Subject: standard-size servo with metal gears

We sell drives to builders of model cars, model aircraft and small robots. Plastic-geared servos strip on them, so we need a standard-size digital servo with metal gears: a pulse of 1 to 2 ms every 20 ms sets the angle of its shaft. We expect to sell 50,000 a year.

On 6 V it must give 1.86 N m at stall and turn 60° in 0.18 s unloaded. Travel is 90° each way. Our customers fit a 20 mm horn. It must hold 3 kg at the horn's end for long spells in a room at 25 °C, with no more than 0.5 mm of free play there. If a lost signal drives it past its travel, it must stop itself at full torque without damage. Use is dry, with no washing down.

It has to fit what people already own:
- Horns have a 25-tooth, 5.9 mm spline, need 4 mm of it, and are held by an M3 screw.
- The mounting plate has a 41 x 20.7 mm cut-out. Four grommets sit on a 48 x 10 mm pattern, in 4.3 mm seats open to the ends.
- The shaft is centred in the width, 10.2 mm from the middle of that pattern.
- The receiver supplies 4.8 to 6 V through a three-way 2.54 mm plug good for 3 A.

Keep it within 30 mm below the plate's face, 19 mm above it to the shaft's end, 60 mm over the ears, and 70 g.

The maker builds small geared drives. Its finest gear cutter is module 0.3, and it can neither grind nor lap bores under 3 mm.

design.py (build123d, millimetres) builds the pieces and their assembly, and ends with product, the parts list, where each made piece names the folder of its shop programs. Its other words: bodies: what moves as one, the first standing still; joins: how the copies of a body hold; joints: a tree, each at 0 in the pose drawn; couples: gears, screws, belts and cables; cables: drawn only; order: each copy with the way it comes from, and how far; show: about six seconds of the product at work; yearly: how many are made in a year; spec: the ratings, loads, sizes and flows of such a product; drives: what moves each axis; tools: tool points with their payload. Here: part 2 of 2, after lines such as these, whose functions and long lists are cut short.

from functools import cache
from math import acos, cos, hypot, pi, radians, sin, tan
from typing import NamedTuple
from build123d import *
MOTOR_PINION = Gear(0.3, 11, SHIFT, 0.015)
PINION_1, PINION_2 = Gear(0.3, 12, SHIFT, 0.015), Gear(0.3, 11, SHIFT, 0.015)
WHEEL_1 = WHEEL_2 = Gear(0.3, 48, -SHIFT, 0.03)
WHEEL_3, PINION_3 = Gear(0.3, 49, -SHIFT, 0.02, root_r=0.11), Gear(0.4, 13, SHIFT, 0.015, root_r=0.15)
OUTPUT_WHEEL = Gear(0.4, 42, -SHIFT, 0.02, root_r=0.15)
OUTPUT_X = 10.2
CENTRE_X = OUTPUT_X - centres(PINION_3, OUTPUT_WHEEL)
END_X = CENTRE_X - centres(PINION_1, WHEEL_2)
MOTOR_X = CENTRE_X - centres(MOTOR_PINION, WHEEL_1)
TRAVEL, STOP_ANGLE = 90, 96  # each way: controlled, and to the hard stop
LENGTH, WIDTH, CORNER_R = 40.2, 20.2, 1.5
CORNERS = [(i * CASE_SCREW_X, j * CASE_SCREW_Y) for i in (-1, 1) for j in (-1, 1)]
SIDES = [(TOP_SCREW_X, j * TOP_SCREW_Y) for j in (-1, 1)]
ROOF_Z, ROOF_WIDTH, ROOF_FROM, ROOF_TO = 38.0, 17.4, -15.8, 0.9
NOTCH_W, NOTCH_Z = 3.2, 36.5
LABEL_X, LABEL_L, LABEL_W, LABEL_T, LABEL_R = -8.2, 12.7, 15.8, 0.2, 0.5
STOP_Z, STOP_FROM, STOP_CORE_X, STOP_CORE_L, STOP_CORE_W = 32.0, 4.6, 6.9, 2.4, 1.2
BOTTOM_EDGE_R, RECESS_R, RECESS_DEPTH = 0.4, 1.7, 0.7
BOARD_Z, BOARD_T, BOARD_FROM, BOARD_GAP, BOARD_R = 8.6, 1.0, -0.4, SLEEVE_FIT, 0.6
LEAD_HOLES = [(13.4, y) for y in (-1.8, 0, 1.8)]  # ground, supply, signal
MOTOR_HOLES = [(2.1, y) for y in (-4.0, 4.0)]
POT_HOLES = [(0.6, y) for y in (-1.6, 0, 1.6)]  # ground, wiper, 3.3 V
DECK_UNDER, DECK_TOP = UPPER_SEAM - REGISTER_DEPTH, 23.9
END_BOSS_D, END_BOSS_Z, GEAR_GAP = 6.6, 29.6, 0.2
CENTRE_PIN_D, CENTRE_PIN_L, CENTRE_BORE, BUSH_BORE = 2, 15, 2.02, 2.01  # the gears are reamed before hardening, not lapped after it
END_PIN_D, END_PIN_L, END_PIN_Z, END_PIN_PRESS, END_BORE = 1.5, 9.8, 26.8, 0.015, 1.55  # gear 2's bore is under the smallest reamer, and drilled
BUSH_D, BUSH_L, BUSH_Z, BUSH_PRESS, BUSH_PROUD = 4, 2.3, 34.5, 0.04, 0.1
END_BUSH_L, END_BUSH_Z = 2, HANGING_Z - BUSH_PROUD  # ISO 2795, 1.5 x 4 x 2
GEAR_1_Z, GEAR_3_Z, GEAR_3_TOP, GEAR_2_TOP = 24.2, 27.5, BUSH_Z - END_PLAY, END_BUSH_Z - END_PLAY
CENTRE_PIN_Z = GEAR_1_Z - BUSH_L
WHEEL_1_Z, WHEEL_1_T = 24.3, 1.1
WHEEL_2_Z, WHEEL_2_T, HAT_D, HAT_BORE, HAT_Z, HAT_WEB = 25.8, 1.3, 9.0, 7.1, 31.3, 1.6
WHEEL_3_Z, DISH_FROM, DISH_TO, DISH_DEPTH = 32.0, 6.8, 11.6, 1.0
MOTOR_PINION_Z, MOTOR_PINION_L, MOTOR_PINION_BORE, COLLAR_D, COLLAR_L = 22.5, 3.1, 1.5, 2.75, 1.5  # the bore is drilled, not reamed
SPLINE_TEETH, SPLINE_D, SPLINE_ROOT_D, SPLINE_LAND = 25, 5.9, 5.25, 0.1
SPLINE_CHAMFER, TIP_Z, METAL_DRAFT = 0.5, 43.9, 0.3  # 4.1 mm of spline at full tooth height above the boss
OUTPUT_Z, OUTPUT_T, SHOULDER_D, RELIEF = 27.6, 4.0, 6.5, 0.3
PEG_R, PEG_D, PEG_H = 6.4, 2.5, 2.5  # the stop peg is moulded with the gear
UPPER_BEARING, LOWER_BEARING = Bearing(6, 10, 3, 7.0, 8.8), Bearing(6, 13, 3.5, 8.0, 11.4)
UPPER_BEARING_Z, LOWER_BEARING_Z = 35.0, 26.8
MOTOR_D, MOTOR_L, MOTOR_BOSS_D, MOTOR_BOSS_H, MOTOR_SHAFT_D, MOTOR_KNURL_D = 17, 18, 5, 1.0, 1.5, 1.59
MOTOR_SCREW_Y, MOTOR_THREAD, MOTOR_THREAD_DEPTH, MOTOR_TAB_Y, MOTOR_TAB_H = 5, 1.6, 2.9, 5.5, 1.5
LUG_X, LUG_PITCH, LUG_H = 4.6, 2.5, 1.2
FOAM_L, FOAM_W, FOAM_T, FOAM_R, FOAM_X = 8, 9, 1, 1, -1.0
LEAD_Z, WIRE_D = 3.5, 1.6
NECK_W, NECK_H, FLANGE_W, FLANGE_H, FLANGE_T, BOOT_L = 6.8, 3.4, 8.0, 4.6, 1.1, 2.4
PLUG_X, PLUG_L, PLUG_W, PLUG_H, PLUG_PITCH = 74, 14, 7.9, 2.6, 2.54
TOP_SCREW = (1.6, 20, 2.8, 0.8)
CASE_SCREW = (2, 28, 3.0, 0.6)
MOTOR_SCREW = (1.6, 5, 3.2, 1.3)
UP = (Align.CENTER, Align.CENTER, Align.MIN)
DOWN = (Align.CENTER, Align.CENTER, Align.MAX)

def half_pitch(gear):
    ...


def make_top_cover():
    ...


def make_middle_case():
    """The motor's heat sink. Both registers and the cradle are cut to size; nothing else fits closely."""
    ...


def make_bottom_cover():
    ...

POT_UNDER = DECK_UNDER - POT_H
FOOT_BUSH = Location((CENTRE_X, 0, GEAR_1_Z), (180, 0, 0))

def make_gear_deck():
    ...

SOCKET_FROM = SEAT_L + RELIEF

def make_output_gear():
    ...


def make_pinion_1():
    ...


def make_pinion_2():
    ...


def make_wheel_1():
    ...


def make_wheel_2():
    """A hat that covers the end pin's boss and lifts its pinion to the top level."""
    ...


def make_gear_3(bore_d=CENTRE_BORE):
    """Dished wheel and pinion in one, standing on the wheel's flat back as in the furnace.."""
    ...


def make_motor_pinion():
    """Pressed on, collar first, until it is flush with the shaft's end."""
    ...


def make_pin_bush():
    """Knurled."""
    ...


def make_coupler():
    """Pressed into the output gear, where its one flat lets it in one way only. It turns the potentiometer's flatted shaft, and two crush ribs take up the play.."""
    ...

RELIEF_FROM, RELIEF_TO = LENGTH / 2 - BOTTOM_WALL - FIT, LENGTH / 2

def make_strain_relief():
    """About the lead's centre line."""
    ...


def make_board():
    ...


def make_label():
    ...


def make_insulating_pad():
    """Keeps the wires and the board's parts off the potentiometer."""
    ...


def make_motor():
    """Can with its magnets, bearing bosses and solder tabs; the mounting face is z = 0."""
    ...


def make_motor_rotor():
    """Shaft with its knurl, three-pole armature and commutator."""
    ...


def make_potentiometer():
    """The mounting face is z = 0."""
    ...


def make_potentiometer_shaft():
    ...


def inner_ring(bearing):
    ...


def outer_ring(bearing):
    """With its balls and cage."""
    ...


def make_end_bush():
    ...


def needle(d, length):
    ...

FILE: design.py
def pan_screw(d, length, head_d, head_h):
    """Cross-recessed; the head bears at z = 0."""
    with BuildPart() as screw:
        Cylinder(head_d / 2, head_h, align=UP)
        fillet(screw.edges().sort_by(Axis.Z)[-1], 0.55 * head_h)
        Cylinder(d / 2, length, align=DOWN)
        chamfer(screw.edges().sort_by(Axis.Z)[0], 0.12 * d)
        for plane in (Plane.XZ, Plane.YZ):
            with BuildSketch(plane):
                with Locations((0, head_h)):
                    Trapezoid(d, 0.7 * head_h, 60, rotation=180, align=(Align.CENTER, Align.MIN))
            extrude(amount=0.12 * d, both=True, mode=Mode.SUBTRACT)
    return screw.part


def make_plug():
    """Three-way servo socket, 2.54 pitch."""
    with BuildPart() as plug:
        Box(PLUG_L, PLUG_W, PLUG_H, align=(Align.MIN, Align.CENTER, Align.MIN))
        chamfer(plug.edges().filter_by(Axis.X).group_by(Axis.Z)[-1], 0.6)
        with Locations((PLUG_L, 0, PLUG_H / 2)), GridLocations(0, PLUG_PITCH, 1, 3):
            Box(12, 1, 1, mode=Mode.SUBTRACT)
        with Locations((0, 0, PLUG_H / 2)), GridLocations(0, PLUG_PITCH, 1, 3):
            Box(6, 1.8, 1.8, mode=Mode.SUBTRACT)
        with Locations((PLUG_L / 2, 0, PLUG_H)), GridLocations(0, PLUG_PITCH, 1, 3):
            Box(3, 1.4, 0.6, mode=Mode.SUBTRACT)
    return plug.part


if __name__ == "__main__":
    bush, case_screw, top_screw, motor_screw = make_pin_bush(), pan_screw(*CASE_SCREW), pan_screw(*TOP_SCREW), pan_screw(*MOTOR_SCREW)
    assembly = Compound(children=[
        Location() * make_middle_case(),  # Middle case-1
        Location() * make_top_cover(),  # Top cover-1
        Location() * make_bottom_cover(),  # Bottom cover-1
        Location() * make_gear_deck(),  # Gear deck-1
        Location((LABEL_X, 0, ROOF_Z - LABEL_T)) * make_label(),  # Label-1
        Location((OUTPUT_X, 0, OUTPUT_Z)) * make_output_gear(),  # Output gear-1
        Location((OUTPUT_X, 0, OUTPUT_Z + SOCKET_FROM)) * make_coupler(),  # Coupler-1
        Location((OUTPUT_X, 0, UPPER_BEARING_Z)) * inner_ring(UPPER_BEARING),  # Bearing inner ring-1
        Location((OUTPUT_X, 0, UPPER_BEARING_Z)) * outer_ring(UPPER_BEARING),  # Bearing outer ring-1
        Location((OUTPUT_X, 0, LOWER_BEARING_Z)) * inner_ring(LOWER_BEARING),  # Lower bearing inner ring-1
        Location((OUTPUT_X, 0, LOWER_BEARING_Z)) * outer_ring(LOWER_BEARING),  # Lower bearing outer ring-1
        Location((CENTRE_X, 0, WHEEL_1_Z), half_pitch(WHEEL_1)) * make_wheel_1(),  # Wheel 1-1
        Location((CENTRE_X, 0, GEAR_1_Z), half_pitch(PINION_1)) * make_pinion_1(),  # Pinion 1-1
        Location((END_X, 0, WHEEL_2_Z)) * make_wheel_2(),  # Wheel 2-1
        Location((END_X, 0, END_BOSS_Z)) * make_pinion_2(),  # Pinion 2-1
        Location((CENTRE_X, 0, GEAR_3_TOP), (180, 0, 0)) * make_gear_3(),  # Gear 3-1
        Location((CENTRE_X, 0, CENTRE_PIN_Z)) * needle(CENTRE_PIN_D, CENTRE_PIN_L),  # Centre pin-1
        Location((END_X, 0, END_PIN_Z)) * needle(END_PIN_D, END_PIN_L),  # End pin-1
        Location((CENTRE_X, 0, BUSH_Z)) * bush,  # Pin bush-1
        FOOT_BUSH * bush,  # Pin bush-2
        Location((END_X, 0, END_BUSH_Z)) * make_end_bush(),  # End bush-1
        Location((MOTOR_X, 0, DECK_UNDER)) * make_motor(),  # Motor-1
        Location((MOTOR_X, 0, DECK_UNDER)) * make_motor_rotor(),  # Motor rotor-1
        Location((MOTOR_X, 0, MOTOR_PINION_Z)) * make_motor_pinion(),  # Motor pinion-1
        *[Location((MOTOR_X, y, DECK_TOP)) * motor_screw for y in (-MOTOR_SCREW_Y, MOTOR_SCREW_Y)],  # Motor screw
        Location((OUTPUT_X, 0, DECK_UNDER)) * make_potentiometer(),  # Potentiometer-1
        Location((OUTPUT_X, 0, DECK_UNDER)) * make_potentiometer_shaft(),  # Potentiometer shaft-1
        Location((OUTPUT_X + FOAM_X, 0, POT_UNDER - FOAM_T)) * make_insulating_pad(),  # Insulating pad-1
        Location((0, 0, BOARD_Z)) * make_board(),  # Board-1
        Location((0, 0, LEAD_Z)) * make_strain_relief(),  # Strain relief-1
        Location((PLUG_X, 0, 0)) * make_plug(),  # Plug-1
        *[Location((x, y, NOTCH_Z)) * top_screw for x, y in SIDES],  # Top screw
        *[Location((x, y, RECESS_DEPTH), (180, 0, 0)) * case_screw for x, y in CORNERS],  # Case screw
    ])


def screw_thread(sizes, pitch):
    return [{"male": True, "d": sizes[0], "pitch": pitch, "from": [0, 0, 0], "to": [0, 0, -sizes[1]]}]


def hinge(name, x, z, **more):
    return {"name": name, "type": "hinge", "on": "case", "moves": name, "at": [x, 0, z], "axis": [0, 0, 1], **more}


def mesh(follows, drive, small, large, between):
    return {"follows": follows, "drive": drive, "ratio": -large.teeth / small.teeth, "between": between}


def put(*copies, way=1, travel=20):
    return {"put": list(copies), "from": [0, 0, way], "travel": travel}


def wire(d, colour, *points):
    return {"d": d, "finish": colour + " plastic", "through": [["case", list(at), list(way)] for at, way in points]}


ALONG, BACK, RISE, FALL = (1, 0, 0), (-1, 0, 0), (0, 0, 1), (0, 0, -1)
STALL, HORN_R = 1.86, 20  # N m; the usual horn's radius
MOTOR_WIRE_Z = DECK_UNDER - MOTOR_L - 0.9
LUG_Z, LOOP_Z, LOOP_X, LOOP_TOP, LOOP_R = POT_UNDER - LUG_H, 12.0, 1.4, 20.2, 1.85
MOTOR = f"brushed DC motor 17 x 18, 6 V, 14000 rpm, stall 11 mN m at 2.9 A, 1.5 mm knurled shaft, {MOTOR_KNURL_D} over the knurl"
POT = "servo potentiometer 5 kOhm linear, 11 mm, 220 degrees, flatted shaft, locating peg"
SMALL_BEARING, LARGE_BEARING = "ball bearing MR106ZZ 6x10x3", "open ball bearing 618/6 6x13x3.5, radial play MC5"

product = {
    "name": "Standard digital metal-gear servo",
    "yearly": 50000,
    "pieces": {
        "Top cover": {"folder": "top_cover", "material": "PA6-GF30", "finish": "#2b2b2e plastic"},
        "Middle case": {"folder": "middle_case", "material": "aluminium 6063-T6", "finish": "#3f8ad0 anodised aluminium"},
        "Bottom cover": {"folder": "bottom_cover", "material": "PA6-GF30", "finish": "#2b2b2e plastic"},
        "Gear deck": {"folder": "gear_deck", "material": "PA6-GF30", "finish": "#2b2b2e plastic"},
        "Label": {"folder": "label", "material": "PET", "finish": "#060606 plastic"},
        "Output gear": {"folder": "output_gear", "material": "case-hardening steel 16MnCr5", "finish": "steel"},
        "Wheel 1": {"folder": "wheel_1", "material": "brass C360", "finish": "brass"},
        "Wheel 2": {"folder": "wheel_2", "material": "brass C360", "finish": "brass"},
        "Gear 3": {"folder": "gear_3", "material": "case-hardening steel 16MnCr5", "finish": "steel"},  # MIM-8620 too
        "Pinion 1": {"folder": "pinion_1", "material": "case-hardening steel 16MnCr5", "finish": "steel"},
        "Pinion 2": {"folder": "pinion_2", "material": "case-hardening steel 16MnCr5", "finish": "steel"},
        "Motor pinion": {"folder": "motor_pinion", "material": "steel C45", "finish": "steel"},
        "Pin bush": {"folder": "pin_bush", "material": "brass C360", "finish": "brass"},
        "Coupler": {"folder": "coupler", "material": "acetal (POM)", "finish": "white plastic"},
        "Strain relief": {"folder": "strain_relief", "material": "rubber NBR", "finish": "black rubber"},
        "Insulating pad": {"folder": "insulating_pad", "material": "foam", "finish": "dark grey foam"},
        "Board": {"folder": "board", "material": "FR4", "finish": "green plastic"},  # U1 is programmed at the test pads; its program is left out
        "Motor": {"bought": MOTOR, "material": "steel", "finish": "zinc steel", "grams": 11,
                  "threads": [{"male": False, "d": MOTOR_THREAD, "pitch": 0.35, "from": [0, y, 0], "to": [0, y, -MOTOR_THREAD_DEPTH]} for y in (-MOTOR_SCREW_Y, MOTOR_SCREW_Y)]},
        "Motor rotor": {"bought": MOTOR, "material": "steel", "finish": "steel", "grams": 6},
        "Potentiometer": {"bought": POT, "material": "PBT-GF30", "finish": "black plastic", "grams": 1.2},
        "Potentiometer shaft": {"bought": POT, "material": "PBT-GF30", "finish": "black plastic", "grams": 0.15},
        "Bearing inner ring": {"bought": SMALL_BEARING, "material": "bearing steel 100Cr6", "finish": "steel", "grams": 0.25},
        "Bearing outer ring": {"bought": SMALL_BEARING, "material": "bearing steel 100Cr6", "finish": "steel", "grams": 0.5},
        "Lower bearing inner ring": {"bought": LARGE_BEARING, "material": "bearing steel 100Cr6", "finish": "steel", "grams": 0.55},
        "Lower bearing outer ring": {"bought": LARGE_BEARING, "material": "bearing steel 100Cr6", "finish": "steel", "grams": 1.35},
        "Centre pin": {"bought": "hardened and ground cylindrical pin 2 h5 x 15", "material": "bearing steel 100Cr6", "finish": "steel"},
        "End pin": {"bought": "hardened and ground needle roller DIN 5402 1.5x9.8", "material": "bearing steel 100Cr6", "finish": "steel"},
        "End bush": {"bought": "sintered bronze bush ISO 2795 1.5x4x2", "material": "sintered bronze", "finish": "bronze"},
        "Motor screw": {"bought": "ISO7045 M1.6x5"},  # set with thread-locker
        "Top screw": {"bought": "small-head cross pan screw M1.6 x 20 with locking patch", "material": "steel", "finish": "nickel", "threads": screw_thread(TOP_SCREW, 0.35)},
        "Case screw": {"bought": "small-head cross pan screw for plastics 2 x 28", "material": "steel", "finish": "nickel", "threads": screw_thread(CASE_SCREW, -0.6)},
        "Plug": {"bought": "three-way servo plug 2.54 mm, keyed, for the 6 V 3 A DC supply and the pulse, crimped on its 22 AWG lead", "material": "PA6", "finish": "black plastic", "grams": 0.6},
    },
    "bodies": {
        "case": ["Middle case-1"],
        "output": ["Output gear-1", "Coupler-1", "Bearing inner ring-1", "Lower bearing outer ring-1", "Potentiometer shaft-1"],
        "gear 3": ["Gear 3-1"],
        "gear 2": ["Wheel 2-1", "Pinion 2-1"],
        "gear 1": ["Wheel 1-1", "Pinion 1-1"],
        "rotor": ["Motor rotor-1", "Motor pinion-1"],
    },
    "joins": [
        *[[f"Pinion {n}-1", f"Wheel {n}-1", "press"] for n in (1, 2)],
        ["Motor pinion-1", "Motor rotor-1", "press"],
        *[[copy, "Output gear-1", "press"] for copy in ("Coupler-1", "Lower bearing outer ring-1")],
        # A light push holds the end pin upright until the cover's bush takes its other end; the centre pin slips into both its bushes
        *[[copy, "Gear deck-1", "press"] for copy in ("Pin bush-2", "End pin-1")],
        # Each is also shut in between its seat's floor and the gear under it
        *[[copy, "Top cover-1", "press"] for copy in ("Pin bush-1", "End bush-1", "Bearing outer ring-1")],
        # Heat-conducting silicone fills the 0.05 between can and cradle. At the rated torque the motor loses 1.5 W cold:
        # the can runs near 55 C and the winding near 85 C, in a room at 25 C
        ["Motor-1", "Middle case-1", "glue"],
        ["Coupler-1", "Potentiometer shaft-1", "press"],
        ["Potentiometer-1", "Gear deck-1", "snap"],
        ["Insulating pad-1", "Potentiometer-1", "glue"],
        ["Label-1", "Top cover-1", "glue"],
    ],
    "joints": [
        hinge("output", OUTPUT_X, UPPER_BEARING_Z, range=[-TRAVEL, TRAVEL]),
        hinge("gear 3", CENTRE_X, WHEEL_3_Z),
        hinge("gear 2", END_X, HAT_Z),
        hinge("gear 1", CENTRE_X, WHEEL_1_Z),
        hinge("rotor", MOTOR_X, DECK_UNDER),
    ],
    "couples": [
        mesh("gear 3", "output", PINION_3, OUTPUT_WHEEL, ["Gear 3-1", "Output gear-1"]),
        mesh("gear 2", "gear 3", PINION_2, WHEEL_3, ["Pinion 2-1", "Gear 3-1"]),
        mesh("gear 1", "gear 2", PINION_1, WHEEL_2, ["Pinion 1-1", "Wheel 2-1"]),
        mesh("rotor", "gear 1", MOTOR_PINION, WHEEL_1, ["Motor pinion-1", "Wheel 1-1"]),
    ],
    # Behind 0.12 ohms of bridge and lead the motor stalls at 2.76 A and 10.5 mN m; x 251.2 x 0.76 = 2.0 N m, 8 % over the 1.86 that is declared;
    # a third of that for long. 14000 rpm / 251.2 = 334 degrees a second
    "drives": [{"joint": "output", "by": ["Motor-1", "Motor rotor-1"], "rated": STALL / 3, "peak": STALL, "speed": 333, "brake": False}],
    # 3 kg at the end of a horn is the rated torque; no horn is fitted, so the load stands on the spline
    "tools": [{"on": "Output gear-1", "at": [OUTPUT_X, 0, TIP_Z], "payload_kg": 3}],
    # Supply: 4.8 to 6 V, 2.8 A at stall, from the receiver through the 3 A plug and the red and brown 22 AWG wires to J1; the orange wire brings the pulse.
    # Logic: 3.3 V, 5 mA, from regulator U2, for controller U1 and the potentiometer.
    # Motor: H-bridge Q1 to Q4 (upper switches 12 A, lower ones 5 A and 20 A in pulses) on the supply, through J2 and two 26 AWG wires. Each gate has its own pin of U1, which keeps 20 us between
    # the switches of a leg, and cuts the drive to a third when it reads 70 C or the output has been blocked for two seconds.
    # Against the motion U1 lowers the duty by the motor's share of full speed, and shorts the motor through the lower switches for the rest, so that a reversal draws no more than a stall.
    # Potentiometer: three 30 AWG wires; its wiper goes to an analogue input of U1.
    # There is no brake, fuse or stop button: the supply is the host's, and pulling the plug cuts the drive.
    "cables": [
        *[wire(WIRE_D, colour, ((x, y, BOARD_Z), FALL), ((RELIEF_FROM, side * WIRE_D, LEAD_Z), ALONG), ((RELIEF_TO + BOOT_L + 4, side * WIRE_D, LEAD_Z), ALONG),
               ((PLUG_X - 12, side * WIRE_D, PLUG_H / 2), ALONG), ((PLUG_X + 3, side * PLUG_PITCH, PLUG_H / 2), ALONG))
          for (x, y), side, colour in zip(LEAD_HOLES, (-1, 0, 1), ("#4a2620", "#a3222a", "#d0602a"))],
        *[wire(1.0, colour, ((MOTOR_X, side * MOTOR_TAB_Y, MOTOR_WIRE_Z), ALONG), ((x - 4.5, y, MOTOR_WIRE_Z), ALONG), ((x, y, MOTOR_WIRE_Z + 4.5), RISE), ((x, y, BOARD_Z), RISE))
          for (x, y), side, colour in zip(MOTOR_HOLES, (-1, 1), ("black", "red"))],
        # A service loop beside the potentiometer lets the board be soldered outside the case, and drawn out again
        *[wire(0.6, colour, ((OUTPUT_X + LUG_X, side * LUG_PITCH, LUG_Z), FALL), ((OUTPUT_X + LUG_X - LUG_Z + LOOP_Z, side * LUG_PITCH, LOOP_Z), BACK),
               ((LOOP_X + 2 * LOOP_R, y, LOOP_Z), BACK), ((LOOP_X + LOOP_R, y, LOOP_Z + LOOP_R), RISE), ((LOOP_X + LOOP_R, y, LOOP_TOP - LOOP_R), RISE),
               ((LOOP_X, y, LOOP_TOP), BACK), ((LOOP_X - LOOP_R, y, LOOP_TOP - LOOP_R), FALL), ((x, y, BOARD_Z + BOARD_T), FALL))
          for (x, y), side, colour in zip(POT_HOLES, (-1, 0, 1), ("green", "yellow", "red"))],
    ],
    "order": [
        put("Middle case-1"),
        {"group": "motor", "steps": [put("Motor-1", "Motor rotor-1"), put("Motor pinion-1", travel=6)]},
        {"group": "deck", "steps": [
            put("Gear deck-1"),
            put("End pin-1", "Pin bush-2"),
            put("@motor", way=-1),
            put("Motor screw-1", "Motor screw-2"),
            # It is centred, and has its three wires soldered on, before it is clipped in
            put("Potentiometer-1", "Potentiometer shaft-1", way=-1, travel=30),
            put("Insulating pad-1", way=-1),
        ]},
        put("@deck", travel=30),
        put("Centre pin-1"),
        {"group": "gear 1", "steps": [put("Wheel 1-1"), put("Pinion 1-1", travel=5)]},
        put("@gear 1"),
        {"group": "gear 2", "steps": [put("Wheel 2-1"), put("Pinion 2-1", travel=5)]},
        put("@gear 2"),
        {"group": "output", "steps": [
            put("Output gear-1"),
            put("Coupler-1", way=-1, travel=10),
            put("Lower bearing inner ring-1", "Lower bearing outer ring-1", way=-1, travel=6),
        ]},
        # The flats let the gear down only with its peg in line with the wiper; each gear is greased
        put("@output"),
        put("Gear 3-1"),
        {"group": "top", "steps": [
            put("Top cover-1"),
            put("Pin bush-1", "End bush-1", way=-1),
            put("Bearing inner ring-1", "Bearing outer ring-1", way=-1),
        ]},
        put("@top", travel=25),
        put("Top screw-1", "Top screw-2", travel=25),
        # The lead, with its plug and strain relief, and the motor's wires are soldered to the board on the bench; the potentiometer's wires follow
        # with the board just outside the case, and the motor's tabs, which stand out of the case, once the board is in
        put("Board-1", way=-1, travel=10),
        put("Strain relief-1", way=-1, travel=6),
        put("Plug-1"),
        put("Bottom cover-1", way=-1, travel=10),
        put("Case screw-1", "Case screw-2", "Case screw-3", "Case screw-4", way=-1, travel=32),
        put("Label-1", travel=8),
    ],
    "show": [
        {"move": {"output": TRAVEL}, "seconds": 1.5},
        {"move": {"output": -TRAVEL}, "seconds": 2},
        {"move": {"output": 45}, "seconds": 1.5},
        {"move": {"output": 0}, "seconds": 1},
    ],
    "spec": {
        "grams": 56,
        "volts": 6,
        "size": [None, WIDTH, TIP_Z],
        "mates": [["Output gear-1", "M3"]],
        # At stall: the torque, the horn's pull on the spline, and the peg against a stop block
        "loads": [
            {"joint": "output", "newton_metres": STALL},
            {"on": "Output gear-1", "newtons": 1000 * STALL / HORN_R, "way": [0, 1, 0], "at": [OUTPUT_X, -SPLINE_ROOT_D / 2, TIP_Z - 1.5]},
            {"on": "Top cover-1", "newtons": 1000 * STALL / PEG_R, "way": [-1, 0, 0], "at": [OUTPUT_X + PEG_R * cos(radians(STOP_ANGLE)) - PEG_D / 2, PEG_R, STOP_Z + 1]},
        ],
    },
}
